Subject: water-cooled oil diffusion pump, 6 inch

We build vacuum coating machines and need an oil diffusion pump to hang under the chamber, 300 a year. It must also fit machines already in the field, so the connections are fixed.

The inlet is a 6 inch ASA flange: 279.4 mm across, eight 20.6 mm holes on 241.3 mm. The foreline flange faces up, 152.4 mm below the inlet face and 254 mm off the pump's axis. It is 127 mm across and takes four M12 bolts on 98.6 mm. The pump may be at most 520 mm high and weigh 25 kg.

We need 1,300 l/s for air below 1e-3 torr, a base pressure of 1e-8 torr, and steady pumping against 0.5 torr in the foreline. It should be ready 15 minutes after switching on. We use silicone oil, which is expensive, so the charge must stay under half a litre.

Each pump can have 1 l/min of water at 15 to 25 °C and 4 bar. Supply is 3/8 inch tube and return is 1/8 NPT, both on the foreline side. Power is 120 V, with a separate 20 A branch for each pump; the sockets also take 15 A plugs. If water or oil fails, the heat must go off by itself, stay off until somebody resets it, and tell the machine.

Our fitters clean these pumps on site. Every loose piece inside must come out through the flanges with hand tools, and the heater must be changeable from below, where there is 180 mm of room.

The factory cost should stay under 1,200 dollars. The maker is a sheet metal and welding shop with lathes. It has no drawing press and no brazing furnace.

The designer's answer:

**What the numbers demand**

Air at room temperature strikes an opening at 11.6 l/s per cm². If the jets capture about 0.6 of it, which is an assumption, 1,300 l/s needs about 187 cm² of open inlet. The casing carries 1 bar from outside and hot oil inside. The 20 A branch may carry 16 A for hours, so the heater must stay under 1,920 W. I take 1,785 W, which is 14.9 A.

**A body with two diameters**

A straight body with a 180 mm bore would be the simplest. Around a 108 mm cap over the top jet it leaves 163 cm², or about 1,130 l/s, which is too little. A body with a 198 mm bore all the way down passes the gas, but its boiler would need about 485 cm³ of oil for the same depth, nearly the whole allowance. So the upper shell has a 198 mm bore and the lower shell 180 mm. The open ring at the inlet is 216 cm², or about 210 after the cap's arm and clamp.

Both shells are 304 with a 2 mm wall. At 1 bar the hoop stress in the wider shell is 0.1 x 101 / 2 = 5 MPa, and even an endless tube of that size would buckle only at 2.2 x 193,000 x (2 / 202)³ = 0.41 MPa, or 4 bar. Stock pipe with a 6.35 mm wall would save rolling and spinning, but it adds about 8 kg and breaks the mass limit.

**Three ring jets and an ejector**

The wall gap narrows as the gas is compressed: 45 mm outside the cap round the top jet, 32 mm at the middle jet and 10 mm at the lowest. Their throats are 2.7, 2.9 and 2.6 mm. Ring jets alone are doubtful against 0.5 torr, so a 20 mm ejector tube fires into the foreline.

A jet assembly welded in one piece could not be cleaned inside. Separate stages on adjusting screws could be reassembled with the wrong throats. Here each stage sits on the crown of the one below, which centres it and fixes the throat; the end of the vapour tube does the same for the jet cap. A hexagon tie rod holds the stack down, and the jet cap screws onto it by hand. A pin in the boiler fits only one keyway, so the ejector always points at the foreline.

**A small charge of oil**

The boiler is a turned 304 plate with a 9 mm floor and ring fins 6 mm high. Cold, 400 cm³ stands about 16 mm deep and covers the fins. At work I assume 1.9 torr in the boiler, which holds the oil outside the stack about 27 mm higher than inside. The oil then seals the stack's foot.

Returning oil runs inward through staggered gaps in the fins, so light fractions boil off first and feed the lower jets. A bell at the centre collects the cleanest vapour for the top jet.

**Keeping oil out of the chamber**

A nickel-plated copper cap surrounds the top jet and condenses stray vapour. It could have its own water loop, but that puts water joints inside the vacuum. Instead, a copper arm 5 mm thick and 32 mm high carries the heat to a lug on the cooled wall. For an assumed 10 W over about 54 mm, the drop is 10 x 0.054 / (390 x 160e-6) = 9 K. The clamped joint at the lug adds to that, and has to be measured in vacuum. The arm stands on edge, so it hides little of the inlet. In the foreline, three staggered plates on a rod catch oil, and a snap ring keeps them in.

**One water path**

Parallel loops would lower the pressure drop, but one could block unnoticed. A single run of 6.35 mm copper tube, joined once by a sleeve, therefore cools the body in about thirteen turns, then the foreline cone and riser. At 1 l/min the water warms by at most 1,785 / 70 = 26 K. The drop over some 9 m of 4.55 mm bore is about 40 kPa. The water enters at the top, where the wall must be coldest, so a bent 3/8 inch tube brings the supply connection round to the foreline side.

**Heat, and when to cut it**

Immersed heaters would need sealed terminals in hot oil. Instead, a flattened, sheathed spiral is pressed against the boiler's underside by a 10 mm S355 plate, with a thin ribbed crush plate between plate and spiral. Four M8 nuts at 3 N m with anti-seize give about 3 / (0.15 x 0.008) = 2.5 kN each.

Two thermostats could watch boiler and water separately. One does both here: an 8 mm copper strap joins the boiler plate, the foreline cone and the water tube, and carries a 120 °C switch with manual reset and a signal contact. I estimate 95 °C on the strap at work. A dry boiler or a dry coil raises it.

**What this shop can make at 300 a year**

Eleven pieces are round cups or cones. With drawing dies at an assumed 8,000 dollars a piece, the first year's pumps would carry 290 dollars each, a quarter of the cost aim. Spinning needs only formers, and asks for corner radii of three thicknesses. The lower shell and jet base are laser cut flat with their openings, rolled and seam welded.

Flanges are cut from plate and turned, with sealing faces and grooves finished after welding. Groove depth is 2.7 mm for 3.53 mm cord, a squeeze of 24%. Brackets, box and flat plates are laser cut and folded where needed; the ribbed crush plate is punched. With no furnace, the coils are silver brazed by torch.

Heater, switch, connectors, compression fittings, O-rings, studs and screws are bought.

**Order of assembly**

1. Weld boiler, shells and inlet flange, and leak test the seams before the upper coil covers them.
2. Slide on the upper coil; add its port and the lug.
3. Weld drain and foreline, finish the sealing faces, and leak test again. Weld the skirt.
4. Wind the lower coil onto the casing and dress it down. Braze coils, ports, lug and strap; pressure test the water side.
5. Clean, mask and paint. Fit heater, insulation, switch, box, wiring and bottom cover.
6. Lower in the splash baffle, bell, tie rod, jet stages and cold cap, then fit the foreline baffle, seals and water fittings.

**Check against the brief**

- Flanges and their positions: met. The inlet is 279.4 mm across with eight 20.6 mm holes on 241.3 mm; the foreline flange is 127 mm with four 13 mm holes for M12 on 98.6 mm, facing up, 152.4 mm below the inlet face and 254 mm off the axis.
- Height: met, 470 mm of 520.
- Mass: met by estimate, about 20 kg of 25.
- Speed: about 1,460 l/s with the assumed capture; to be tested.
- Base pressure and 0.5 torr foreline: to be tested.
- Ready in 15 minutes: heating about 6 kg of steel and 0.4 kg of oil by 220 K takes (6 x 0.5 + 0.4 x 1.6) x 220 = 800 kJ, or 7.5 minutes without losses; to be tested.
- Oil: met, 0.4 litre against 0.5.
- Water: connections met, 3/8 inch tube in and 1/8 NPT out, both on the foreline side; flow and cooling to be tested, with a calculated drop of 40 kPa from 4 bar.
- Supply: met, 14.9 A against the 16 A that the branch and the 20 A plug, connector and inlet may carry for hours. 15 A types should carry no more than 12 A and could overheat. The cord has 12 AWG cores to match; the pump must never share a branch.
- Cut-out: manual reset and signal are met; tripping on either fault is to be tested.
- Cleaning: met. Jets leave through the inlet and the baffle through the foreline. The widest piece, the 172 mm splash baffle, passes the 180 mm shell and the 185 mm beside the lug; the 38 mm foreline plates pass the 39 mm riser.
- Heater change: met. It is 34 mm tall, against 180 mm of room, and 134 mm across, and drops out through the skirt's 170 mm opening.
- Cost: not costed; quotes must be added up against the 1,200 dollars before release. Spinning, stock tube, folded sheet and torch brazing serve it.

Weak spots:

- The strap may reach about 108 °C in normal work, only 12 K below the trip point, and it relies on a sound braze to the water tube. This stays open: the strap must be measured with 25 °C water and set against the switch's tolerance. If the margin is too small, its leg to the boiler must be narrowed and both trips tested again.
- About 20 cm³ of oil stays in the gutter below the drain (8 mm wide, 5 mm deep) and must be wiped out.
- The crush plate is renewed with each heater.

design.py (build123d, millimetres) builds the pieces and their assembly, and ends with product, the parts list, where each made piece names the folder of its shop programs. Its other words: bodies: what moves as one, the first standing still; joins: how the copies of a body hold; joints: a tree, each at 0 in the pose drawn; after: joints that move first; flexible: thin and springy; stops: copies that meet at the end of a range; cables: drawn only; order: each copy with the way it comes from, and how far; show: about six seconds of the product at work; comes_out: pulls right out; in_place: wound, tied or threaded where it sits; yearly: how many are made in a year; spec: the ratings, loads, sizes and flows of such a product; harnesses: wires and cables with their ends, holds and runs, cut to length; fills: oil, gas, sand, potting or vacuum in a vessel, not drawn. Part 1 of 2:

FILE: design.py
"""Water-cooled oil diffusion pump with a 6 inch ASA inlet: three ring jets, an ejector and a cold cap."""
from math import acos, atan2, cos, degrees, hypot, radians, sin, sqrt, tan

from build123d import *


# Casing
HEIGHT = 470
WALL = 2
UPPER_R, LOWER_R = 101, 92
BORE_R = LOWER_R - WALL
BOILER_Z, SHOULDER_Z = 48, 325
FIT = 0.4  # play of a piece in its weld socket, across
SLIP = 0.4  # play of nested jet pieces, a side
EDGE = 0.5  # chamfer on turned edges
FINE_EDGE = 0.3  # chamfer at both ends of a flange's bolt holes, and on the lips of its seal groove
SPIN_R = 3  # corner radius of a spun piece, in thicknesses

# Flanges: a 6 inch ASA inlet; the foreline has the 1.5 inch ASA diameter and bolt circle, with holes for M12.
# Grooves are (bore, width, depth) for AS568 rings.
INLET = dict(d=279.4, t=19, bore=200, tube=2 * UPPER_R, socket=8, circle=241.3, holes=8, hole=20.6, groove=(208.3, 4.6, 2.7), ring=(209.14, 3.53))
FORE_D, FORE_WALL = 42, 1.5
OUTLET = dict(d=127, t=12.7, bore=40, tube=FORE_D, socket=6, circle=98.6, holes=4, hole=13, groove=(56.4, 4.6, 2.7), ring=(56.74, 3.53))
MOUTH_D, MOUTH_DEPTH = 49.5, 3.5

# Foreline
FORE_X, FORE_Z, FORE_TOP = -254, 155, HEIGHT - 152.4
CONE_X, CONE_ANGLE, CONE_L = -203, 11, 124
CONE_SLOPE = tan(radians(CONE_ANGLE))
RISER_L = FORE_TOP - OUTLET["t"] + OUTLET["socket"] - FORE_Z
PORT_HALF, PORT_ANGLE = 40, 27  # half height and half angle of the opening behind the cone
BAFFLE_D, BAFFLE_FLAT, BAFFLE_PITCH, BAFFLES = 38, 6, 30, 3
ROD_D, BAFFLE_ROD_L, BAFFLE_GRIP = 4, 150, 8
BAFFLE_ROD_Z = FORE_Z - sqrt((FORE_D / 2 - FORE_WALL) ** 2 - (ROD_D / 2) ** 2)
BAFFLE_Z = BAFFLE_ROD_Z + BAFFLE_ROD_L - BAFFLE_GRIP
SNAP_R, SNAP_WIRE, SNAP_ARC, SNAP_EAR, SNAP_SLOT = 19, 2, 290, 4, 2.2
SNAP_Z = BAFFLE_Z + 3.5

# Boiler. The oil stands 16 deep when cold; at work 8 inside the stack and 35 outside it.
FLOOR_T, FIN_H, HUB_H = 9, 6, 10
FLOOR_Z = BOILER_Z + FLOOR_T
GUTTER_R, RIM_T = 82, 4  # the thin rim is welded from inside, below the drain
GROOVE_W, GROOVE_R, GROOVE_PITCH, GROOVES, CHANNELS = 10, 12, 13, 5, 3
HUB_M, HUB_PITCH, HUB_TAP, HUB_DRILL = 5, 0.8, 10, 13
PIN_D, PIN_L, PIN_DEPTH = 4, 8, 5

# Jet stack. Spun profiles are inside faces as (r, z), from the centre hole outward.
JET_T, JET_R, JET_BASE_H = 1, 73, 163
FIN_R, PIN_R = JET_R - JET_T - SLIP, JET_R - JET_T / 2
OIL_SLOT_W, OIL_SLOT_H, OIL_SLOT_Z, KEYWAY_H = 10, 2.5, 1, 3.5
BELL_R, BELL_H = GROOVE_R + GROOVE_PITCH + GROOVE_W / 2 - SLIP - JET_T, 36
BELL_HOLE, BELL_HOLES, BELL_HOLE_Z = 3, 20, 2.5
VAPOUR_D, VAPOUR_Z, VAPOUR_TOP = 38, FLOOR_Z + BELL_H - 8, 433
TUBE_SEAT, TUBE_WELD = VAPOUR_D / 2 + SLIP, VAPOUR_D / 2 + 0.15
BELL = [(TUBE_SEAT, 0), (BELL_R, 0), (BELL_R, -BELL_H)]
LOWER_NOZZLE_Z, MIDDLE_Z = 270, 346
LOWER_NOZZLE = [(40, 0), (54, 0), (54, -20), (JET_R - JET_T, -20), (JET_R - JET_T, FLOOR_Z + JET_BASE_H - LOWER_NOZZLE_Z)]
LEDGE = LOWER_NOZZLE_Z + JET_T - MIDDLE_Z
LOWER_CROWN, UPPER_CROWN = 55 + SLIP, 32  # each centres its shield
MIDDLE_STAGE = [(TUBE_SEAT, 0), (27, 0), (27, -20), (46, -20), (46, LEDGE), (LOWER_CROWN, LEDGE), (LOWER_CROWN, -84), (74.2, -92), (79, -113)]
UPPER_SKIRT = [(TUBE_WELD, 0), (UPPER_CROWN, 0), (UPPER_CROWN, -10.5), (48, -17.5), (57, -42)]
UPPER_SHIELD = [(26.5, 0), *[(UPPER_CROWN + JET_T + SLIP, z) for z in (0, -7)], (51, -15), (58, -30)]  # it lifts off over the nozzle lip
LOWER_SHIELD = [(49.5, 0), *[(LOWER_CROWN + JET_T + SLIP, z) for z in (0, -7)], (76, -15)]
SHIELD_T = 0.8
LOWER_PORTS, MIDDLE_PORTS, PORT_D = (63, 24), (36.5, 14), 10  # radius and number of the vapour holes
WINDOW_D, WINDOWS, WINDOW_DROP = 9, 8, 8.5
LIP_D, LIP_FOOT_D, LIP_H, LIP_LAND, LIP_DROP = 52, 42, 10, 2, 14
CAP_T = 7
CAP_INSIDE = [(TUBE_SEAT, 0), (TUBE_SEAT, -3), (23.5, -3), (36, -28)]
CAP_OUTSIDE = [(38, -28), (38, -22), (22, CAP_T)]
EJECTOR_D, EJECTOR_L, EJECTOR_TIP = 20, 25, 85
SPLASH_H = 52
SPLASH = [(JET_R + 2, 0), (85, 0), (85, -SPLASH_H)]
SPLASH_HOLE, SPLASH_HOLES, SPLASH_HOLE_Z = 8, 8, 6
STANDOFF_D, STANDOFF_L, STANDOFF_Z = 12.7, 10, VAPOUR_TOP + CAP_T
TIE_ROD_Z = FLOOR_Z + HUB_H
TIE_ROD_L = STANDOFF_Z + 4 - TIE_ROD_Z
TIE_AF, TIE_FOOT, TIE_NECK, TIE_RELIEF, TIE_TIP, TIE_THREAD, ROD_PITCH = 7, 8, 3.8, 1.5, 15, 13, 0.7
VENT_D, VENT_Z = 1.5, 3

# Cold cap
COLD_Z, COLD_T, COLD_TURN = 458, 1.5, -4
COLD_CAP = [(2.25, 0), (19, 0), (46, -45), (52.5, -46), (52.5, -57)]
ARM_T, ARM_H, ARM_END, ARM_TOP = 5, 32, 96, 455
LUG_T, LUG_L, LUG_H = 10, 12, 68  # the lug runs down behind two turns of the coil
LUG_Y = -(ARM_T + LUG_T) / 2
LUG_X = -sqrt((UPPER_R - WALL) ** 2 - (LUG_T / 2) ** 2 - LUG_Y ** 2)
CLAMP_T, CLAMP_END, CLAMP_HEEL, BACKING_T, BACKING_L = 3, 95, 65, 2, 26
BOLT_X, BOLT_PITCH, BOLT_HOLE = -78, 16, 5.5  # the nuts just flatten their spring washers, as the copper is soft
CLAMP_WASHER_T = 1.2
SPRING_D, SPRING_WIRE, SPRING_FREE = 7, 0.7, 10
SPRING_L = COLD_Z - STANDOFF_Z - STANDOFF_L

# Heater
HEATER_W, HEATER_H, HEATER_EYE, HEATER_R, HEATER_PITCH, HEATER_TURNS, LEG_R = 8.5, 6, 8, 20, 9, 5, 10
TERMINALS = [(-HEATER_EYE, LEG_R), (HEATER_R + HEATER_TURNS * HEATER_PITCH, LEG_R)]
TERMINAL_Z, LEG_HOLE, LEG_HOLES = 20, 12.5, [(x, y - 1.5) for x, y in TERMINALS]
PLATE_D, CRUSH_T, PLATE_T, BLANKET_T, SCALLOP_D = 168, 0.5, 10, 10, 36
RIBS, RIB_START, RIB_R, RIB_L, RIB_W, RIB_H = 6, 40, 45, 46, 3, 1.2
CRUSH_Z = BOILER_Z - HEATER_H - RIB_H - CRUSH_T
PLATE_Z = CRUSH_Z - PLATE_T
STUD_D, STUD_PITCH, STUD_L, STUD_HOLE, STUD_R, STUD_ANGLES = 8, 1.25, 30, 9, 75, range(45, 360, 90)
WASHER_T, NUT_H = 2, 20  # the heater nuts are set to 3 N m, with anti-seize, and the cover screws to half of that
COVER_T, COVER_W, FLAP_W = 2, 160, 50
COVER_Z = PLATE_Z - WASHER_T - NUT_H - COVER_T
FLAP_H = PLATE_Z - BLANKET_T - COVER_Z

# Skirt and drain
SKIRT_T = 1.5
SKIRT = [(85, SKIRT_T), (BORE_R, SKIRT_T), (BORE_R, BOILER_Z)]
UPPER_SHELL = [(BORE_R, WALL), (UPPER_R - WALL, WALL), (UPPER_R - WALL, HEIGHT - INLET["t"] + INLET["socket"] - SHOULDER_Z)]
LEAD_ANGLES, LEAD_Z, GROMMET_HOLE = (152, 201), 14, 8
DRAIN_BORE, STUB_D, STUB_L, BOSS_D, BOSS_L = 5, 10, 17, 24, 29
DRAIN_Z = FLOOR_Z + DRAIN_BORE / 2
PLUG_M, PLUG_PITCH, PLUG_L, PLUG_HEAD, PLUG_TAP, PLUG_DRILL = 12, 1.75, 17, 12, 21, 24
PLUG_CORE, PLUG_NECK, PLUG_RELIEF = 10.2, 9.4, 3
SEAL_RING, SEAL_D, SEAL_DEPTH, COLLAR_D, COLLAR_L = (12.37, 2.62), 19.3, 2, 12.8, 1.8

# Plates on the body
BRIDGE_W, BRIDGE_H, BRIDGE_T, BRIDGE_Y, BRIDGE_Z = 68, 156, 1.5, 112, 215
RATING_W, RATING_H, RATING_T, RATING_Z = 51, 76, 1, 113

# Water: 1/4 inch tube between two 1/8 NPT ports
TUBE_D, TUBE_WALL, BEND_R = 6.35, 0.9, 14
LIE = TUBE_D / 2 + 0.075  # tube centre over the wall, with the braze gap
NPT_D, NPT_PITCH, NPT_TAPER, NPT_DRILL, NPT_DEPTH = 10.24, 0.941, 1 / 16, 8.6, 8  # 1/8-27 NPT, ASME B1.20.1; the major diameter is that at the mouth
NPT_END = NPT_D - NPT_DEPTH * NPT_TAPER  # the threads are cut on the taper, and drawn plain at their small end
HEX_AF, HEX_L, HEX_FLOOR, SIDE_HOLE, SOCKET_D = 14, 22, 4, 6, 6.5
NPT_FLOOR, WATERWAY, SADDLE_H = 11, 5, 1.5
WATER_IN = Vector(0, UPPER_R, 417)
WATER_OUT = Vector(FORE_X, FORE_D / 2, 258)
SPLICE = Vector(0, LOWER_R + 4.5, 256)  # two lengths of tube meet behind the name plate bridge
SLEEVE_D, SLEEVE_L = 8.5, 16
STEP_Z = (328.5, 319.5)  # where the coil leaves the upper shell and meets the lower
FEED_D, FEED_WALL, FEED_R = 9.53, 0.9, 22  # 3/8 inch tube in compression elbows
ELBOW_SEAT, ELBOW_UP, ELBOW_IN = 13, 11, 6
ELBOW_AT = WATER_IN + (0, HEX_L + ELBOW_UP, 0)
FEED = [ELBOW_AT, Vector(-124, ELBOW_AT.Y, 468), Vector(-214, 74, 370), Vector(-254, 146, 331)]

# Electrics
BOX_X, BOX_Z, BOX_W, BOX_DEPTH, BOX_T = -144, 67, 70, 61, 1
STRAP_W, STRAP_T, STRAP_FOOT = 25, 8, (14, 28)
STRAP_TOE, STRAP_PLAY = (68, 82), 1  # it passes the skirt freely and is brazed under the boiler between these radii
STRAP_FINGER, STRAP_TURN_X = 7, -112  # a finger runs under the cone to the coil's last turn there, and is brazed to the tube
TAB_H, TAB_CHAMFER, TAB_SCREW = 12.5, 10, 42
SIDE_H, SIDE_L = BOX_W - 3, BOX_DEPTH - 2
INLET_HOLE, INLET_SCREW, INLET_FLANGE, INLET_DEPTH, INLET_WELL = 46, 27, 2, 30, 20
CONNECTOR_L, CORD_CLAMP, MAINS_PLUG_L = 40, 12, 46
SWITCH_W, SWITCH_H, SWITCH_DEPTH, SWITCH_SCREW, BUTTON_TRAVEL = 60, 72, 29, 22, 2
SWITCH_LEADS, SWITCH_ENTRY = [(17, 8), (26, 17)], 10  # the terminals lie under the cover
BOX_LEADS = [(13, 17), (13, -17)]  # from the back of the box, above its middle
EARTH_Y, RING_T, SERRATED_T = -6, 0.8, 0.5  # the earth screw holds its ring terminal on the box and the brazed strap
BOX_SCREWS = (SWITCH_SCREW, -SWITCH_SCREW, EARTH_Y)
M3_HOLE, M4_HOLE = 3.6, 4.5
VOLTS, WATTS = 120, 1785
AMPS = round(WATTS / VOLTS, 1)
HEATER_WIRE = "AWG10 red nickel, mica and glass braid"  # rated 450 C
CORD_D, SIGNAL_D, HANK_AT, HANK_R = 10.5, 7, Vector(-70, 335, 0), 95  # the cord has 12 AWG cores and lies in a flat hank

UP = (Align.CENTER, Align.CENTER, Align.MIN)
DOWN = (Align.CENTER, Align.CENTER, Align.MAX)


def polar(r, angle, z=0):
    return Vector(r * cos(radians(angle)), r * sin(radians(angle)), z)


def cone_r(x):
    return FORE_D / 2 + max(x - CONE_X, 0) * CONE_SLOPE


def by_cone(x, angle, lift=0):
    """The centre of a tube that lies on the foreline; the angle runs from its top toward the front."""
    p = polar(cone_r(x) + LIE * hypot(1, CONE_SLOPE) + lift, angle)
    return Vector(x, -p.Y, FORE_Z + p.X)


# A coil is its corners, and between two of them a wrap: (axis plane, radius, whole turns).
RISER_AXIS = Plane((FORE_X, 0, 0), z_dir=(0, 0, -1))
STEP_AXIS = Plane(((UPPER_R - LOWER_R) / 2, 0, 0))
UPPER_COIL = [
    WATER_IN + (-WATERWAY / 2, SIDE_HOLE, 0), WATER_IN + (-13, SIDE_HOLE, 0), (Plane.XY, UPPER_R + LIE, 4),
    polar(UPPER_R + LIE, 0, STEP_Z[0]), (STEP_AXIS, (UPPER_R + LOWER_R) / 2 + LIE, 0),
    polar(LOWER_R + LIE, 180, STEP_Z[1]), (Plane.XY, LOWER_R + LIE, 3), SPLICE + (13, 0, 0), SPLICE]
# The lower coil runs round the body, along a track of (x, angle) on the cone and neck, and round the riser.
BODY_TURNS = [
    SPLICE, SPLICE + (-13, 0, 0), (Plane.XY, LOWER_R + LIE, 3),
    polar(LOWER_R + LIE, 60, 190), (Plane.XY, LOWER_R + LIE, 0), polar(LOWER_R + LIE, 140, 194)]
CONE_TRACK = [(-102.5, -16), (-103, 0), (-101.5, 25), (-94, 90), (-100, 180), (-98, 270), (-113, 360), (-108, 450), (STRAP_TURN_X, 540), (-113, 630), (-127, 720), (-125, 770),
              (-125, 810), (-138, 834), (-170, 836), (-205, 840), (-224, 865), (-231, 930), (-232, 990), (-230, 1050)]
RISER_TURNS = [
    polar(FORE_D / 2 + LIE, -20, 181.5) + (FORE_X, 0, 0), (RISER_AXIS, FORE_D / 2 + LIE, 2),
    WATER_OUT + (-18, SIDE_HOLE, 0), WATER_OUT + (-WATERWAY / 2, SIDE_HOLE, 0)]


def wrap(before, plane, radius, turns, after):
    """The helix that a tube follows round an axis, from one corner to the next."""
    p, q = plane.to_local_coords(before), plane.to_local_coords(after)
    start = degrees(atan2(p.Y, p.X) + acos(min(1, radius / hypot(p.X, p.Y))))
    end = degrees(atan2(q.Y, q.X) - acos(min(1, radius / hypot(q.X, q.Y))))
    rise = q.Z - p.Z
    foot = plane.location * Plane((0, 0, p.Z), polar(1, start), (0, 0, rise)).location
    return foot * Edge.make_helix(abs(rise) / (turns + (end - start) % 360 / 360), abs(rise), radius, lefthand=rise < 0)


def centre_line(route):
    """The straights, bends and helices of a coil, in order."""
    edges, corners = [], []
    for k, item in enumerate([*route, None]):
        if isinstance(item, Vector):
            corners.append(item)
            continue
        helix = [wrap(route[k - 1], *item, route[k + 1])] if item else []
        corners += [h @ 0 for h in helix]
        if (corners[-1] - corners[0]).length > 1:
            edges += FilletPolyline(*corners, radius=BEND_R).wire().order_edges()
        edges, corners = edges + helix, [h @ 1 for h in helix]
    return edges


def tube(path, d, wall):
    """The swept outside and bore, closed by a ring at each end."""
    skins = [Solid.sweep(Face(Wire.make_circle(r, Plane(path @ 0, z_dir=path % 0))), path).faces() for r in (d / 2, d / 2 - wall)]
    ends = [Face(a.outer_wire(), [b.outer_wire()]) for a, b in zip(*(skin.filter_by(GeomType.PLANE) for skin in skins))]
    return Solid(Shell(ends + [f for skin in skins for f in skin.filter_by(GeomType.PLANE, reverse=True)]))


def lower_line():
    body, riser, track = centre_line(BODY_TURNS), centre_line(RISER_TURNS), Spline(*CONE_TRACK)
    points = [by_cone(p.X, p.Y) for p in (track @ (k / 90) for k in range(91))]
    return [*body, Edge.make_spline([body[-1] @ 1, *points, riser[0] @ 0], [body[-1] % 1, riser[0] % 0], scale=False), *riser]


def coil(first, *rest):
    path = [first]
    for edge in rest:
        if (path[-1] % 1).get_angle(edge % 0) > 0.01:  # the lead of a helix sets in over 4 mm
            last, edge = path[-1].trim(0, 1 - 2 / path[-1].length), edge.trim(2 / edge.length, 1)
            path[-1:] = [last, Edge.make_spline([last @ 1, edge @ 0], [last % 1, edge % 0])]
        path.append(edge)
    return tube(Wire(path), TUBE_D, TUBE_WALL)


def turned(*profile):
    with BuildPart() as part:
        with BuildSketch(Plane.XZ):
            Polygon(*profile, align=None)
        revolve()
    return part.part


def ring(d, bore, length):
    return turned((bore / 2, 0), (d / 2, 0), (d / 2, length), (bore / 2, length))


def spun(profile, wall):
    with BuildPart() as part:
        with BuildSketch(Plane.XZ):
            with BuildLine():
                FilletPolyline(*profile, radius=SPIN_R * wall)
                offset(amount=wall, side=Side.RIGHT if profile[-1][1] > profile[0][1] else Side.LEFT)
            make_face()
        revolve()
    return part.part


def folded(middle, t, width, plane):
    """Sheet folded along its middle line, with an inside radius of one thickness."""
    with BuildPart() as part:
        with BuildLine(plane) as line:
            FilletPolyline(*middle, radius=1.5 * t)
        path = line.wire()
        with BuildSketch(Plane(path @ 0, plane.z_dir, path % 0)):
            Rectangle(width, t)
        sweep(path=path)
    return part.part


def hexagon(af, height):
    """A hexagon with chamfered corners, standing on z = 0."""
    with BuildPart() as part:
        with BuildSketch():
            RegularPolygon(af / 2, 6, major_radius=False, rotation=30)
        extrude(amount=height)
        c = 0.07 * af
        add(turned((0, 0), (0.48 * af, 0), (0.6 * af, c), (0.6 * af, height - c), (0.48 * af, height), (0, height)), mode=Mode.INTERSECT)
    return part.part


def flange(d, t, bore, tube, socket, circle, holes, hole, groove, **_):
    """The sealing face lies on z = 0; the tube is welded in its socket from inside."""
    with BuildPart() as part:
        Cylinder(d / 2, t, align=DOWN)
        Hole(bore / 2)
        with Locations((0, 0, -t)):
            Cylinder((tube + FIT) / 2, socket, align=UP, mode=Mode.SUBTRACT)
        rims = part.edges().filter_by(GeomType.CIRCLE).group_by(Axis.Z)
        chamfer(rims[0] + rims[-1], EDGE)  # the socket's floor stays square for the weld
        with BuildSketch():
            Circle(groove[0] / 2 + groove[1])
            Circle(groove[0] / 2, mode=Mode.SUBTRACT)
        extrude(amount=-groove[2], mode=Mode.SUBTRACT)
        chamfer(part.edges(Select.LAST).group_by(Axis.Z)[-1], FINE_EDGE)
        with Locations(Plane.XY, (-Plane.XY).offset(t)), PolarLocations(circle / 2, holes, 180 / holes):
            CounterSinkHole(hole / 2, hole / 2 + FINE_EDGE, t / 2, counter_sink_angle=90)
    return part.part


# Casing
def make_inlet_flange():
    return flange(**INLET)


def make_foreline_flange():
    with BuildPart() as part:
        add(flange(**OUTLET))
        Hole(MOUTH_D / 2, MOUTH_DEPTH)
        floor, top = part.edges(Select.LAST).filter_by(GeomType.CIRCLE).group_by(Axis.Z)
        chamfer([rims.sort_by(SortBy.RADIUS)[0] for rims in (floor, top)], EDGE)
    return part.part


def make_upper_shell():
    return spun(UPPER_SHELL, WALL)


def make_lower_shell():
    with BuildPart() as part:
        add(ring(2 * LOWER_R, 2 * BORE_R, SHOULDER_Z - BOILER_Z))
        for reach in (BORE_R * cos(radians(PORT_ANGLE)) - 1, LOWER_R + 1):  # the foreline opening, square to the sheet all round
            with BuildSketch(Plane.YZ.offset(-reach)), Locations((0, FORE_Z - BOILER_Z)):
                Ellipse(reach * tan(radians(PORT_ANGLE)), PORT_HALF)
        loft(mode=Mode.SUBTRACT)
        with Locations(Plane((0, LOWER_R, DRAIN_Z - BOILER_Z), z_dir=(0, 1, 0))):
            Hole((STUB_D + FIT) / 2, 2 * WALL)
    return part.part


def make_skirt():
    with BuildPart() as part:
        add(spun(SKIRT, SKIRT_T))
        with Locations(*[Plane(polar(LOWER_R, a, LEAD_Z), z_dir=polar(1, a)) for a in LEAD_ANGLES]):
            Hole(GROMMET_HOLE / 2, 2 * WALL)
        with Locations((-BORE_R, 0, STRAP_FOOT[0] - STRAP_PLAY)):
            Box(4 * WALL, STRAP_T + 2 * STRAP_PLAY, BOILER_Z, align=UP, mode=Mode.SUBTRACT)
    return part.part


def make_boiler_plate():
    with BuildPart() as part:
        Cylinder(BORE_R - FIT / 2, RIM_T, align=UP)
        Cylinder(GUTTER_R, FLOOR_T, align=UP)
        with BuildSketch(Plane.XY.offset(FLOOR_T)):
            Circle(FIN_R)
            for k in reversed(range(GROOVES)):
                Circle(GROOVE_R + k * GROOVE_PITCH + GROOVE_W / 2, mode=Mode.SUBTRACT)
                Circle(GROOVE_R + k * GROOVE_PITCH - GROOVE_W / 2)
            for k in range(GROOVES):  # staggered gaps lead the oil along each groove on its way inward
                with PolarLocations(GROOVE_R + k * GROOVE_PITCH, CHANNELS, k * 180 / CHANNELS):
                    Rectangle(GROOVE_PITCH, GROOVE_W, align=(Align.MIN, Align.CENTER), mode=Mode.SUBTRACT)
        extrude(amount=FIN_H)
        Cylinder(GROOVE_R - GROOVE_W / 2, FLOOR_T + HUB_H, align=UP)
        with Locations((0, 0, FLOOR_T + HUB_H)):
            Hole(HUB_M / 2, HUB_TAP)
            Hole((HUB_M - HUB_PITCH) / 2, HUB_DRILL)
        with Locations((PIN_R, 0, FLOOR_T)):
            Hole(PIN_D / 2, PIN_DEPTH)
    return part.part


def make_foreline_cone():
    wall, big = FORE_WALL / cos(radians(CONE_ANGLE)), cone_r(CONE_X + CONE_L)
    with BuildPart() as part:
        add(turned((FORE_D / 2 - wall, 0), (FORE_D / 2, 0), (big, CONE_L), (big - wall, CONE_L)))
        with Locations((0, 0, -CONE_X)):  # the saddle on the body
            Cylinder(LOWER_R, 4 * big, rotation=(0, 90, 0), mode=Mode.SUBTRACT)
    return part.part


def mitred(length):
    with BuildPart() as part:
        with Locations((0, 0, -FORE_D)):
            add(ring(FORE_D, FORE_D - 2 * FORE_WALL, length + FORE_D))
        split(bisect_by=Plane((0, 0, 0), z_dir=(-1, 0, 1)))
    return part.part


def make_foreline_neck():
    return mitred(CONE_X - FORE_X)


def make_foreline_riser():
    with BuildPart() as part:
        add(mitred(RISER_L))
        with Locations((0, 0, SNAP_Z - FORE_Z)):  # the groove of the ring that keeps the baffle in
            Cylinder(SNAP_R + SNAP_WIRE / 2, SNAP_SLOT, mode=Mode.SUBTRACT)
    return part.part


def make_drain_boss():
    with BuildPart() as part:
        Cylinder(BOSS_D / 2, BOSS_L, align=DOWN)
        chamfer(part.edges().filter_by(GeomType.CIRCLE), EDGE)
        Cylinder(STUB_D / 2, BOSS_L + STUB_L, align=DOWN)
        Hole(DRAIN_BORE / 2)
        core = PLUG_CORE / 2
        add(turned((0, 0), (core, 0), (core, -PLUG_DRILL), (0, -PLUG_DRILL - core * tan(radians(20)))), mode=Mode.SUBTRACT)
        Hole(PLUG_M / 2, PLUG_TAP)
        Hole(SEAL_D / 2, SEAL_DEPTH)
    return part.part


def make_drain_plug():
    """The plain head is turned with a strap wrench until it meets the boss."""
    with BuildPart() as part:
        Cylinder(BOSS_D / 2, PLUG_HEAD, align=UP)
        chamfer(part.edges().filter_by(GeomType.CIRCLE), EDGE)
        Cylinder(COLLAR_D / 2, COLLAR_L, align=DOWN)  # it carries the O-ring and backs it against the air
        Cylinder(PLUG_NECK / 2, COLLAR_L + PLUG_RELIEF, align=DOWN)
        with Locations((0, 0, -PLUG_L)):
            Cylinder(PLUG_M / 2, PLUG_L - COLLAR_L - PLUG_RELIEF, align=UP)
        chamfer(part.edges().sort_by(Axis.Z)[0], 3 * EDGE)
    return part.part


def make_name_bridge():
    t = BRIDGE_T / 2
    with BuildPart() as part:
        add(folded([(-BRIDGE_W / 2, t), (-t, t), (-t, BRIDGE_H - t), (-BRIDGE_W / 2, BRIDGE_H - t)], BRIDGE_T, BRIDGE_W, Plane.YZ))
        for z, r in ((0, LOWER_R), (BRIDGE_H, UPPER_R)):  # each leg fits its shell
            with Locations((0, -BRIDGE_Y, z)):
                Cylinder(r, 4 * BRIDGE_T, mode=Mode.SUBTRACT)
    return part.part


def make_rating_plate():
    with BuildPart() as part:
        with BuildSketch(Plane.XZ), Locations((LOWER_R, 0)):
            Rectangle(RATING_T, RATING_H, align=Align.MIN)
        revolve(revolution_arc=degrees(RATING_W / LOWER_R))
    return part.part


# Water circuit
def make_upper_coil():
    return coil(*centre_line(UPPER_COIL))


def make_lower_coil():
    return coil(*lower_line())


def make_coil_sleeve():
    return ring(SLEEVE_D, SOCKET_D, SLEEVE_L)


def make_water_port():
    with BuildPart() as part:
        with BuildSketch():
            RegularPolygon(HEX_AF / 2, 6, major_radius=False)
        extrude(amount=HEX_L)
        for r, floor in ((NPT_DRILL / 2, NPT_FLOOR), (WATERWAY / 2, HEX_FLOOR)):
            add(turned((0, floor - r * tan(radians(20))), (r, floor), (r, HEX_L), (0, HEX_L)), mode=Mode.SUBTRACT)
        with Locations((0, 0, HEX_L)):
            Hole(NPT_END / 2, NPT_DEPTH)
        with BuildSketch(Plane.XZ), Locations((0, SIDE_HOLE)):
            Circle(SOCKET_D / 2)
        extrude(amount=HEX_AF, mode=Mode.SUBTRACT)
    return part.part


def make_outlet_port():
    """A water port whose foot is a saddle on the riser."""
    with BuildPart() as part:
        add(make_water_port())
        extrude(part.faces().sort_by(Axis.Z)[0], SADDLE_H)
        with Locations((0, 0, -FORE_D / 2)):
            Cylinder(FORE_D / 2, 2 * HEX_AF, rotation=(0, 90, 0), mode=Mode.SUBTRACT)
    return part.part


def feed_line():
    ends = [a + (b - a).normalized() * ELBOW_SEAT for a, b in (FEED[:2], FEED[:1:-1])]
    return FilletPolyline(*[p - ELBOW_AT for p in (ends[0], *FEED[1:3], ends[1])], radius=FEED_R).wire()


def make_feed_tube():
    return tube(feed_line(), FEED_D, FEED_WALL)


# Jet stack and baffles
def make_jet_base():
    with BuildPart() as part:
        add(ring(2 * JET_R, 2 * (JET_R - JET_T), JET_BASE_H))
        with Locations(*PolarLocations(JET_R, CHANNELS).local_locations[1:]), Locations((0, 0, OIL_SLOT_Z)):  # closed, so that only the keyway takes the pin
            Box(4 * JET_T, OIL_SLOT_W, OIL_SLOT_H, align=UP, mode=Mode.SUBTRACT)
        with Locations((JET_R, 0)):
            Box(4 * JET_T, PIN_D + 2 * SLIP, KEYWAY_H, align=UP, mode=Mode.SUBTRACT)
        with Locations(Plane((-JET_R, 0, FORE_Z - FLOOR_Z), z_dir=(-1, 0, 0))):
            Hole((EJECTOR_D + FIT) / 2, 4 * JET_T)
    return part.part


def make_ejector():
    return ring(EJECTOR_D, EJECTOR_D - 2 * JET_T, EJECTOR_L)


def stage(profile, ports):
    """A crown that centres the next stage, and a deck whose holes feed the ring nozzle."""
    with BuildPart() as part:
        add(spun(profile, JET_T))
        with Locations((0, 0, profile[2][1])), PolarLocations(*ports):
            Hole(PORT_D / 2, 2 * JET_T)
    return part.part


def make_lower_nozzle():
    return stage(LOWER_NOZZLE, LOWER_PORTS)


def make_middle_stage():
    return stage(MIDDLE_STAGE, MIDDLE_PORTS)


def make_upper_skirt():
    return spun(UPPER_SKIRT, JET_T)


def make_lower_shield():
    return spun(LOWER_SHIELD, SHIELD_T)


def make_upper_shield():
    return spun(UPPER_SHIELD, SHIELD_T)


def pierced_cup(profile, d, count, z):
    """A spun cup with oil holes round its foot."""
    r, foot = profile[-1]
    with BuildPart() as part:
        add(spun(profile, JET_T))
        with Locations((0, 0, foot + z)), PolarLocations(r, count):
            Cylinder(d / 2, 4 * JET_T, rotation=(0, 90, 0), mode=Mode.SUBTRACT)
    return part.part


def make_vapour_bell():
    """It stands over a seventh of the heater, and gathers that vapour for the top jet."""
    return pierced_cup(BELL, BELL_HOLE, BELL_HOLES, BELL_HOLE_Z)


def make_vapour_tube():
    with BuildPart() as part:
        add(ring(VAPOUR_D, VAPOUR_D - 2 * JET_T, VAPOUR_TOP - VAPOUR_Z))
        with Locations((0, 0, VAPOUR_TOP - VAPOUR_Z - WINDOW_DROP)), PolarLocations(VAPOUR_D / 2, WINDOWS):
            Cylinder(WINDOW_D / 2, 6 * JET_T, rotation=(0, 90, 0), mode=Mode.SUBTRACT)
    return part.part


def make_nozzle_lip():
    return turned((TUBE_WELD, 0), (LIP_D / 2, 0), (LIP_D / 2, -LIP_LAND), (LIP_FOOT_D / 2, -LIP_H), (TUBE_WELD, -LIP_H))


def make_jet_cap():
    return turned((ROD_D / 2, 0), *CAP_INSIDE, *CAP_OUTSIDE, (ROD_D / 2, CAP_T))


def make_tie_rod():
    """A spanner sets its shoulder on the boiler's hub at 2 N m; the jet cap goes on finger tight, wet with pump oil."""
    with BuildPart() as part:
        with BuildSketch():
            RegularPolygon(TIE_AF / 2, 6, major_radius=False)
        extrude(amount=TIE_ROD_L - TIE_TIP)
        Cylinder(ROD_D / 2, TIE_ROD_L, align=UP)
        Cylinder(TIE_NECK / 2, TIE_RELIEF, align=DOWN)
        with Locations((0, 0, -TIE_FOOT)):
            Cylinder(HUB_M / 2, TIE_FOOT - TIE_RELIEF, align=UP)
            chamfer([part.edges().sort_by(Axis.Z)[k] for k in (0, -1)], EDGE)
            Cylinder(VENT_D / 2, TIE_FOOT + VENT_Z + VENT_D, align=UP, mode=Mode.SUBTRACT)  # it vents the blind hole
        with Locations((0, 0, VENT_Z)):
            Cylinder(VENT_D / 2, TIE_AF, rotation=(90, 0, 0), mode=Mode.SUBTRACT)
    return part.part


def make_splash_baffle():
    return pierced_cup(SPLASH, SPLASH_HOLE, SPLASH_HOLES, SPLASH_HOLE_Z)


def make_baffle_plate():
    with BuildPart() as part:
        add(ring(BAFFLE_D, ROD_D + FIT / 2, JET_T))
        split(bisect_by=Plane.YZ.offset(BAFFLE_FLAT), keep=Keep.BOTTOM)
    return part.part


def make_baffle_rod():
    with BuildPart() as part:
        Cylinder(ROD_D / 2, BAFFLE_ROD_L, align=UP)
    return part.part


def snap_line():
    """An open ring whose ends turn inward for pliers."""
    with BuildLine() as line:
        hoop = CenterArc((0, 0), SNAP_R, 180 - SNAP_ARC / 2, SNAP_ARC)
        ear = JernArc(hoop @ 1, hoop % 1, SNAP_EAR, 110)
        tip = PolarLine(ear @ 1, SNAP_EAR, direction=ear % 1)
        mirror([ear, tip], Plane.XZ)
    return line.wire()


def make_snap_ring():
    path = snap_line()
    with BuildPart() as part:
        with BuildSketch(Plane(path @ 0, z_dir=path % 0)):
            Circle(SNAP_WIRE / 2)
        sweep(path=path)
    return part.part


# Cold cap
def make_cold_cap():
    return spun(COLD_CAP, COLD_T)


def make_cold_arm():
    (r0, z0), (r1, z1) = COLD_CAP[1:3]
    slope = (r1 - r0) / (z0 - z1)
    top = r0 + (COLD_Z - ARM_TOP) * slope + COLD_T * hypot(1, slope)
    with BuildPart() as part:
        with BuildSketch():
            Polygon((-ARM_END, -ARM_H / 2), (-top - ARM_H * slope, -ARM_H / 2), (-top, ARM_H / 2), (-ARM_END, ARM_H / 2), align=None)
            with Locations((BOLT_X, 0)), GridLocations(0, BOLT_PITCH, 1, 2):
                Circle(BOLT_HOLE / 2, mode=Mode.SUBTRACT)
        extrude(amount=ARM_T)
    return part.part


def make_cold_lug():
    with BuildPart() as part:
        Box(2 * LUG_L, LUG_T, LUG_H, align=DOWN)
        split(bisect_by=Plane((0, 0, 0), z_dir=(-LUG_X, -LUG_Y, 0)))  # the foot lies on the wall
    return part.part


def make_cold_clamp():
    """A strap clamp: its heel stands on the arm, and two bolts draw its toe onto the wall lug."""
    heel = -CLAMP_HEEL - CLAMP_T / 2
    with BuildPart() as part:
        add(folded([(-CLAMP_END, CLAMP_T / 2), (heel, CLAMP_T / 2), (heel, -LUG_T)], CLAMP_T, ARM_H, Plane.XZ))
        with Locations((BOLT_X, 0)), GridLocations(0, BOLT_PITCH, 1, 2):
            Hole(BOLT_HOLE / 2)
    return part.part


def make_backing_plate():
    with BuildPart() as part:
        with BuildSketch():
            with Locations((BACKING_L / 2 - CLAMP_END, 0)):
                RectangleRounded(BACKING_L, ARM_H, 1)
            with Locations((BOLT_X, 0)), GridLocations(0, BOLT_PITCH, 1, 2):
                Circle(BOLT_HOLE / 2, mode=Mode.SUBTRACT)
        extrude(amount=BACKING_T)
    return part.part


# Heater clamp
def heater_disc(t, scallops=()):
    """A disc with holes that place the heater by its legs, holes for the studs, and a scallop for the sensing strap."""
    with BuildPart() as part:
        with BuildSketch():
            Circle(PLATE_D / 2)
            for d, places in ((LEG_HOLE, LEG_HOLES), (STUD_HOLE, [polar(STUD_R, a) for a in STUD_ANGLES]), (SCALLOP_D, [polar(PLATE_D / 2, a) for a in (180, *scallops)])):
                with Locations(*places):
                    Circle(d / 2, mode=Mode.SUBTRACT)
        extrude(amount=t)
    return part.part


def make_crush_plate():
    with BuildPart() as rib:
        with BuildSketch():
            SlotOverall(RIB_L + 2 * RIB_H, RIB_W + 2 * RIB_H)
        extrude(amount=RIB_H, taper=45)
    with BuildPart() as part:
        add(heater_disc(CRUSH_T))
        for z, mode in ((CRUSH_T, Mode.ADD), (0, Mode.SUBTRACT)):
            with Locations((0, 0, z)), PolarLocations(RIB_R, RIBS, RIB_START):
                add(rib.part, mode=mode)
    return part.part


def make_clamp_plate():
    return heater_disc(PLATE_T)


def make_insulation():
    return heater_disc(BLANKET_T, scallops=STUD_ANGLES)


def make_bottom_cover():
    """It is screwed to the four heater nuts, and its two flaps carry the insulation."""
    y, t = (COVER_W - COVER_T) / 2, COVER_T / 2
    with BuildPart() as part:
        with BuildSketch():
            Circle(PLATE_D / 2)
            Rectangle(2 * PLATE_D, COVER_W - 6 * COVER_T, mode=Mode.INTERSECT)
        extrude(amount=COVER_T)
        add(folded([(-y, FLAP_H), (-y, t), (y, t), (y, FLAP_H)], COVER_T, FLAP_W, Plane.YZ))
        with Locations(*[polar(STUD_R, a) for a in STUD_ANGLES]):
            Hole(STUD_HOLE / 2)
    return part.part


# Junction box: its back lies on z = 0, y is up
def make_sensing_strap():
    """It holds the switch between the temperatures of boiler and water; a dry boiler or a dry coil trips it."""
    left, right = -STRAP_W / 2, STRAP_W / 2
    low, high = (z - BOX_Z for z in STRAP_FOOT)
    inner, outer = (-r - BOX_X for r in STRAP_TOE)
    toe = [(inner, low), (inner, BOILER_Z - BOX_Z), (outer, BOILER_Z - BOX_Z), (outer, high)]
    tip = STRAP_TURN_X - (TUBE_D + FIT) / 2 - BOX_X
    head = [(x, FORE_Z - BOX_Z - cone_r(BOX_X + x) - drop) for x, drop in ((right, STRAP_FINGER), (tip, STRAP_FINGER), (tip, 0), (left, 0))]
    with BuildPart() as part:
        with BuildSketch() as outline:
            Polygon((left, low), *toe, (right, high), *head, align=None)
            fillet([outline.vertices().sort_by_distance(p)[0] for p in ((left, low), (right, high))], STRAP_T)
            with GridLocations(0, 2 * SWITCH_SCREW, 1, 2):
                Circle(M4_HOLE / 2, mode=Mode.SUBTRACT)
        extrude(amount=-STRAP_T)
        with GridLocations(0, 2 * TAB_SCREW, 1, 2):
            Hole(3 / 2)  # M3
        with Locations((0, EARTH_Y)):
            Hole(4 / 2)  # M4
    return part.part


def make_junction_box():
    x, t = (BOX_W - BOX_T) / 2, BOX_T / 2
    with BuildPart() as part:
        add(folded([(-x, SIDE_L), (-x, t), (x, t), (x, SIDE_L)], BOX_T, SIDE_H, Plane.XZ))
        with Locations(*[(0, y) for y in BOX_SCREWS]):
            Hole(M4_HOLE / 2)
        with Locations(*[Plane((x, y, z), z_dir=(1, 0, 0)) for z, y in BOX_LEADS]):
            Hole(GROMMET_HOLE / 2, BOX_T)
    return part.part


def make_box_cover():
    y, t, tip = (BOX_W - BOX_T) / 2, BOX_T / 2, BOX_W / 2 + TAB_H
    with BuildPart() as part:
        add(folded([(-tip, t), (-y, t), (-y, BOX_DEPTH - t), (y, BOX_DEPTH - t), (y, t), (tip, t)], BOX_T, BOX_W, Plane.YZ))
        chamfer(part.edges().filter_by(Axis.Z).filter_by(lambda e: abs(e.center().Y) > tip - t), TAB_CHAMFER)
        with GridLocations(0, 2 * TAB_SCREW, 1, 2):
            Hole(M3_HOLE / 2)
        Hole(INLET_HOLE / 2)
        with GridLocations(0, 2 * INLET_SCREW, 1, 2):
            Hole(M3_HOLE / 2)
    return part.part


# Bought parts
def make_o_ring(bore, cord):
    with BuildPart() as part:
        Torus((bore + cord) / 2, cord / 2)
    return part.part


def make_screw(d, length, head, height):
    with BuildPart() as part:
        Cylinder(head / 2, height, align=UP)
        fillet(part.edges().sort_by(Axis.Z)[-1], 0.6 * height)
        with Locations((0, 0, height)), PolarLocations(0, 2, angular_range=180):
            Box(d, 0.2 * d, height, mode=Mode.SUBTRACT)
        Cylinder(d / 2, length, align=DOWN)
    return part.part


def make_cap_screw():
    with BuildPart() as part:
        Cylinder(4, 3, align=UP)
        fillet(part.edges().sort_by(Axis.Z)[-1], 2.6)
        with Locations((0, 0, 3)):
            Box(9, 1, 2.6, mode=Mode.SUBTRACT)
        Cylinder(ROD_D / 2, 14, align=DOWN)
        Hole(0.5)
    return part.part


def make_cover_screw():
    with BuildPart() as part:
        Cylinder(7, 4.4, align=UP)
        fillet(part.edges().sort_by(Axis.Z)[-1], 3.8)
        Cylinder(STUD_D / 2, 10, align=DOWN)
        with BuildSketch(Plane.XY.offset(4.4)):
            RegularPolygon(2.5, 6, major_radius=False)
        extrude(amount=-2.6, mode=Mode.SUBTRACT)
    return part.part


def make_bolt(d, length, af, height):
    with BuildPart() as part:
        add(hexagon(af, height))
        Cylinder(d / 2, length, align=DOWN)
    return part.part


def make_nut(d, af, height):
    with BuildPart() as part:
        add(hexagon(af, height))
        Hole(d / 2)
    return part.part


def make_index_pin():
    with BuildPart() as part:
        Cylinder(PIN_D / 2, PIN_L, align=UP)
    return part.part


def make_stud():
    return turned((0, 0), (4.5, 0), (4.5, 1), (STUD_D / 2, 1), (STUD_D / 2, STUD_L), (0, STUD_L))


def make_grommet(panel):
    with BuildPart() as part:
        with Locations((0, 0, 0.9), (0, 0, -panel - 0.9)):
            Cylinder(6, 1.8)
        fillet(part.edges(), 0.7)
        Cylinder(GROMMET_HOLE / 2, panel, align=DOWN)
        Hole(2.5)
    return part.part


def make_heater():
    """A spiral of flattened sheathed element on z = 0, with two unheated legs that end in M4 terminals."""
    drop = BOILER_Z - HEATER_H / 2 - TERMINAL_Z
    steps = [-HEATER_EYE] + [(-1) ** k * (HEATER_R + k * HEATER_PITCH / 2) for k in range(2 * HEATER_TURNS + 1)]
    with BuildPart() as part:
        with BuildLine():
            for a, b in zip(steps, steps[1:]):
                TangentArc((a, 0), (b, 0), tangent=(0, a))
            for x, y in TERMINALS:
                TangentArc((x, 0, 0), (x, y, -LEG_R), tangent=(0, y, 0))
                Line((x, y, -LEG_R), (x, y, -drop))
        with BuildSketch(Plane.XY.offset(-drop)), Locations(TERMINALS[0]):
            RectangleRounded(HEATER_W, HEATER_H, 1)
        sweep()
        with Locations(*[(x, y, -drop) for x, y in TERMINALS]):
            Cylinder(2, 6, align=DOWN)
    return part.part


def make_elbow(male):
    """A 3/8 inch compression elbow with its nuts: one leg along x, the other along -z."""
    legs = [Plane.YZ] if male else [Plane.YZ, -Plane.XY]
    with BuildPart() as part:
        Box(14, 13, 14)
        fillet(part.edges(), 3)
        with Locations(*legs):
            Cylinder(6.2, 16, align=UP)
            with Locations((0, 0, 14)):
                add(hexagon(17.5, 14))
        if male:
            Cylinder(NPT_END / 2, ELBOW_UP + ELBOW_IN, align=DOWN)  # 1/8 NPT, made up on PTFE tape
        with Locations(Plane.YZ.offset(-3), (-Plane.XY).offset(-2)):
            Cylinder(2.9, 32, align=UP, mode=Mode.SUBTRACT)
        with Locations(*[leg.offset(ELBOW_SEAT) for leg in legs]):
            Cylinder(FEED_D / 2, 16, align=UP, mode=Mode.SUBTRACT)
    return part.part


def blades():
    with BuildPart() as part:
        with PolarLocations(9.5, 3, 90):  # NEMA L5-20
            Box(1.5, 6, 15, align=UP)
    return part.part


def make_power_inlet():
    with BuildPart() as part:
        Cylinder(32.5, INLET_FLANGE, align=UP)
        fillet(part.edges().sort_by(Axis.Z)[-1], 1.2)
        Cylinder(INLET_HOLE / 2 - 0.25, INLET_DEPTH, align=DOWN)
        Hole(21.5, INLET_WELL)
        with GridLocations(0, 2 * INLET_SCREW, 1, 2):
            Hole(M3_HOLE / 2)
        with Locations((0, 0, -INLET_WELL)):
            add(blades())
    return part.part


def make_connector():
    with BuildPart() as part:
        Cylinder(19, CONNECTOR_L, align=UP)
        fillet(part.edges().sort_by(Axis.Z)[-1], 2)
        add(blades(), mode=Mode.SUBTRACT)
        with Locations((0, 0, CONNECTOR_L)):
            with PolarLocations(14.5, 3, 90):
                Hole(1.8, 3)
            Hole(10, 1)
        with Locations((0, 0, CONNECTOR_L - 1)):  # the cord clamp and its two screws
            Cylinder(CORD_D / 2 + 1.5, CORD_CLAMP + 1, align=UP)
            Box(4, 26, CORD_CLAMP + 1, align=UP)
        with Locations((0, 0, CONNECTOR_L + CORD_CLAMP / 2)), GridLocations(0, 19, 1, 2):
            Cylinder(2.5, 10, rotation=(0, 90, 0))
    return part.part

def make_thermal_switch():
    with BuildPart() as part:
        with BuildSketch():
            RectangleRounded(SWITCH_W, SWITCH_H, 9)
        extrude(amount=SWITCH_DEPTH)
        fillet(part.edges().group_by(Axis.Z)[-1], 5)
        with GridLocations(0, 2 * SWITCH_SCREW, 1, 2):
            Hole(2, 8)
        with Locations(*[Plane((-SWITCH_W / 2, *at), z_dir=(-1, 0, 0)) for at in SWITCH_LEADS]):
            Hole(3, SWITCH_ENTRY)
        with Locations((0, 0, SWITCH_DEPTH)):
            Hole(7, 4)
            Hole(3.6, 12)
            with Locations((0, -23)):  # cover screw
                Cylinder(4.5, 0.8, align=UP)
                add(make_screw(4, 2, 7, 3.4))
            with Locations((0, 21)):  # locating pin
                Cylinder(1.8, 3, align=UP)
    return part.part


def make_reset_button():
    return turned((0, -10), (3.5, -10), (3.5, 1.5), (3, 2), (0, 2))


def make_mains_plug():
    with BuildPart() as part:
        for z, w, h in ((0, 26, 27), (5, 26, 27), (26, 17, 15)):
            with BuildSketch(Plane.XY.offset(z)):
                RectangleRounded(w, h, 6)
        loft(ruled=True)
        Cylinder(CORD_D / 2 + 1, MAINS_PLUG_L, align=UP)
        with Locations(*[(0, 0, z) for z in range(29, MAINS_PLUG_L, 4)]):
            Cylinder(CORD_D / 2 + 2, 2)
        with Locations((6.35, 5.2)):  # NEMA 5-20P
            Box(1.5, 6.35, 17.5, align=DOWN)
        with Locations((-9.1, 5.2)):  # its neutral blade lies across
            Box(6.35, 1.5, 17.5, align=DOWN)
        with Locations((0, -6.7)):
            Cylinder(2.4, 20.6, align=DOWN)
    return part.part


def make_signal_plug():
    with BuildPart() as part:
        Box(16, 9, 14, align=UP)
        Box(15, 7.5, 26, align=UP)
        with Locations((0, 0, 26)), GridLocations(5, 0, 3, 1):
            Hole(1.8, 10)
    return part.part


def facing(at, way, x=None):
    return Plane(at, x_dir=x, z_dir=way).location


BACK = dict(way=(0, 1, 0), x=(1, 0, 0))
BOX = facing((BOX_X, -STRAP_T / 2, BOX_Z), (0, -1, 0), (1, 0, 0))
SWITCH = facing((BOX_X, STRAP_T / 2, BOX_Z), (0, 1, 0), (-1, 0, 0))
COLD = Rot(0, 0, COLD_TURN) * Pos(0, 0, ARM_TOP - ARM_H / 2)
ARM = COLD * facing((0, ARM_T / 2, 0), (0, -1, 0), (1, 0, 0))
EARTH = BOX * Pos(0, EARTH_Y, BOX_T + SERRATED_T)
FLIP = Rot(180, 0, 0)
DRAIN_Y = BORE_R + STUB_L + BOSS_L
PLUG_AT, PLUG_WAY = Vector(-188, 360, 13.5), Vector(0, -1, 0)
SIGNAL_AT, SIGNAL_WAY = Vector(-97, -160, 4.5), polar(1, -22)

if __name__ == "__main__":
    baffle_plate, studs = make_baffle_plate(), [Pos(polar(STUD_R, a)) for a in STUD_ANGLES]
    stud, lock_washer, heater_nut, cover_screw = make_stud(), ring(14.8, 8.1, WASHER_T), make_nut(STUD_D, 13, NUT_H), make_cover_screw()
    screw_m3, screw_m4 = make_screw(3, 6, 5.6, 2.4), make_screw(4, 16, 8, 3.1)
    nut_m3, nut_m5, serrated, clamp_washer = make_nut(3, 5.5, 2.4), make_nut(5, 8, 4.7), ring(8, 4.3, SERRATED_T), ring(9.2, 5.1, CLAMP_WASHER_T)
    bolt, skirt_grommet, box_grommet = make_bolt(5, 30, 8, 3.5), make_grommet(SKIRT_T), make_grommet(BOX_T)
    free_leg = (FEED[2] - FEED[3]).normalized()
    assembly = Compound(children=[
        Pos(0, 0, BOILER_Z) * make_lower_shell(),  # Lower shell-1
        Pos(0, 0, SHOULDER_Z) * make_upper_shell(),  # Upper shell-1
        Pos(0, 0, HEIGHT) * make_inlet_flange(),  # Inlet flange-1
        Pos(0, 0, HEIGHT - INLET["groove"][2] + INLET["ring"][1] / 2) * make_o_ring(*INLET["ring"]),  # Inlet O-ring-1
        Pos(0, 0, BOILER_Z) * make_boiler_plate(),  # Boiler plate-1
        Location() * make_skirt(),  # Skirt-1
        facing((CONE_X, 0, FORE_Z), (1, 0, 0), (0, 0, 1)) * make_foreline_cone(),  # Foreline cone-1
        facing((FORE_X, 0, FORE_Z), (1, 0, 0), (0, 0, 1)) * make_foreline_neck(),  # Foreline neck-1
        Pos(FORE_X, 0, FORE_Z) * make_foreline_riser(),  # Foreline riser-1
        Pos(FORE_X, 0, FORE_TOP) * make_foreline_flange(),  # Foreline flange-1
        Pos(FORE_X, 0, FORE_TOP - OUTLET["groove"][2] + OUTLET["ring"][1] / 2) * make_o_ring(*OUTLET["ring"]),  # Foreline O-ring-1
        Pos(FORE_X, 0, BAFFLE_ROD_Z) * make_baffle_rod(),  # Baffle rod-1
        *[Pos(FORE_X, 0, BAFFLE_Z - k * BAFFLE_PITCH) * Rot(0, 0, 180 * k) * baffle_plate for k in range(BAFFLES)],  # Baffle plate
        Pos(FORE_X, 0, SNAP_Z) * make_snap_ring(),  # Snap ring-1
        facing((0, DRAIN_Y, DRAIN_Z), **BACK) * make_drain_boss(),  # Drain boss-1
        facing((0, DRAIN_Y - SEAL_DEPTH / 2, DRAIN_Z), **BACK) * make_o_ring(*SEAL_RING),  # Drain O-ring-1
        facing((0, DRAIN_Y, DRAIN_Z), **BACK) * make_drain_plug(),  # Drain plug-1
        Pos(0, BRIDGE_Y, BRIDGE_Z) * make_name_bridge(),  # Name bridge-1
        Pos(0, 0, RATING_Z) * Rot(0, 0, -90 - degrees(RATING_W / LOWER_R) / 2) * make_rating_plate(),  # Rating plate-1
        Location() * make_upper_coil(),  # Upper coil-1
        Location() * make_lower_coil(),  # Lower coil-1
        facing(SPLICE - (SLEEVE_L / 2, 0, 0), (1, 0, 0)) * make_coil_sleeve(),  # Coil sleeve-1
        facing(WATER_IN, (0, 1, 0), (0, 0, 1)) * make_water_port(),  # Water port-1
        facing(WATER_OUT, (0, 1, 0), (0, 0, 1)) * make_outlet_port(),  # Outlet port-1
        facing(ELBOW_AT, (0, 1, 0), FEED[1] - FEED[0]) * make_elbow(male=True),  # Male elbow-1
        Pos(ELBOW_AT) * make_feed_tube(),  # Feed tube-1
        facing(FEED[3], free_leg.cross(Vector(-1, 0, 1)) * -1, free_leg) * make_elbow(male=False),  # Union elbow-1
        Pos(PIN_R, 0, FLOOR_Z - PIN_DEPTH) * make_index_pin(),  # Index pin-1
        Pos(0, 0, BOILER_Z + RIM_T + SPLASH_H) * make_splash_baffle(),  # Splash baffle-1
        Pos(0, 0, FLOOR_Z + BELL_H) * make_vapour_bell(),  # Vapour bell-1
        Pos(0, 0, FLOOR_Z) * make_jet_base(),  # Jet base-1
        facing((-EJECTOR_TIP, 0, FORE_Z), (1, 0, 0)) * make_ejector(),  # Ejector-1
        Pos(0, 0, LOWER_NOZZLE_Z) * make_lower_nozzle(),  # Lower nozzle-1
        Pos(0, 0, MIDDLE_Z) * make_middle_stage(),  # Middle stage-1
        Pos(0, 0, LOWER_NOZZLE_Z + 2 * JET_T) * make_lower_shield(),  # Lower shield-1
        Pos(0, 0, MIDDLE_Z + JET_T) * make_upper_skirt(),  # Upper skirt-1
        Pos(0, 0, MIDDLE_Z + 2 * JET_T) * make_upper_shield(),  # Upper shield-1
        Pos(0, 0, VAPOUR_Z) * make_vapour_tube(),  # Vapour tube-1
        Pos(0, 0, VAPOUR_TOP - LIP_DROP) * make_nozzle_lip(),  # Nozzle lip-1
        Pos(0, 0, TIE_ROD_Z) * make_tie_rod(),  # Tie rod-1
        Pos(0, 0, VAPOUR_TOP) * make_jet_cap(),  # Jet cap-1
        Pos(0, 0, STANDOFF_Z) * ring(STANDOFF_D, ROD_D, STANDOFF_L),  # Standoff-1
        Pos(0, 0, COLD_Z - SPRING_L) * ring(SPRING_D, SPRING_D - 2 * SPRING_WIRE, SPRING_L),  # Cap spring-1
        Pos(0, 0, COLD_Z) * make_cold_cap(),  # Cold cap-1
        Pos(0, 0, COLD_Z + COLD_T) * make_cap_screw(),  # Cap screw-1
        ARM * make_cold_arm(),  # Cold arm-1
        COLD * Pos(LUG_X, LUG_Y, ARM_H / 2) * make_cold_lug(),  # Cold lug-1
        ARM * Pos(0, 0, ARM_T + LUG_T) * make_cold_clamp(),  # Cold clamp-1
        ARM * Pos(0, 0, -BACKING_T) * make_backing_plate(),  # Backing plate-1
        *[ARM * Pos(BOLT_X, s * BOLT_PITCH / 2, ARM_T + LUG_T + CLAMP_T) * bolt for s in (1, -1)],  # Clamp bolt
        *[ARM * Pos(BOLT_X, s * BOLT_PITCH / 2, -BACKING_T) * FLIP * clamp_washer for s in (1, -1)],  # Clamp washer
        *[ARM * Pos(BOLT_X, s * BOLT_PITCH / 2, -BACKING_T - CLAMP_WASHER_T) * FLIP * nut_m5 for s in (1, -1)],  # Clamp nut
        *[at * Pos(0, 0, BOILER_Z) * FLIP * stud for at in studs],  # Heater stud
        Pos(0, 0, BOILER_Z - HEATER_H / 2) * make_heater(),  # Heater-1
        Pos(0, 0, CRUSH_Z) * make_crush_plate(),  # Crush plate-1
        Pos(0, 0, PLATE_Z) * make_clamp_plate(),  # Clamp plate-1
        *[at * Pos(0, 0, PLATE_Z - WASHER_T) * lock_washer for at in studs],  # Lock washer
        *[at * Pos(0, 0, COVER_Z + COVER_T) * heater_nut for at in studs],  # Heater nut
        Pos(0, 0, PLATE_Z - BLANKET_T) * make_insulation(),  # Insulation-1
        Pos(0, 0, COVER_Z) * make_bottom_cover(),  # Bottom cover-1
        *[at * Pos(0, 0, COVER_Z) * FLIP * cover_screw for at in studs],  # Cover screw
        BOX * make_sensing_strap(),  # Sensing strap-1
        BOX * make_junction_box(),  # Junction box-1
        BOX * make_box_cover(),  # Box cover-1
        BOX * Pos(0, 0, BOX_DEPTH) * make_power_inlet(),  # Power inlet-1
        BOX * Pos(0, 0, BOX_DEPTH - INLET_WELL) * make_connector(),  # Cord connector-1
        *[BOX * Pos(0, s * TAB_SCREW, BOX_T) * screw_m3 for s in (1, -1)],  # Screw M3
        *[BOX * Pos(0, s * INLET_SCREW, BOX_DEPTH + INLET_FLANGE) * screw_m3 for s in (1, -1)],  # Screw M3
        *[BOX * Pos(0, s * INLET_SCREW, BOX_DEPTH - BOX_T) * FLIP * nut_m3 for s in (1, -1)],  # Nut M3
        *[BOX * Pos(0, y, BOX_T) * serrated for y in BOX_SCREWS],  # Serrated washer
        *[BOX * Pos(0, s * SWITCH_SCREW, BOX_T + SERRATED_T) * screw_m4 for s in (1, -1)],  # Screw M4
        EARTH * Pos(0, 0, RING_T) * make_screw(4, 8, 8, 3.1),  # Earth screw-1
        SWITCH * make_thermal_switch(),  # Thermal switch-1
        SWITCH * Pos(0, 0, SWITCH_DEPTH) * make_reset_button(),  # Reset button-1
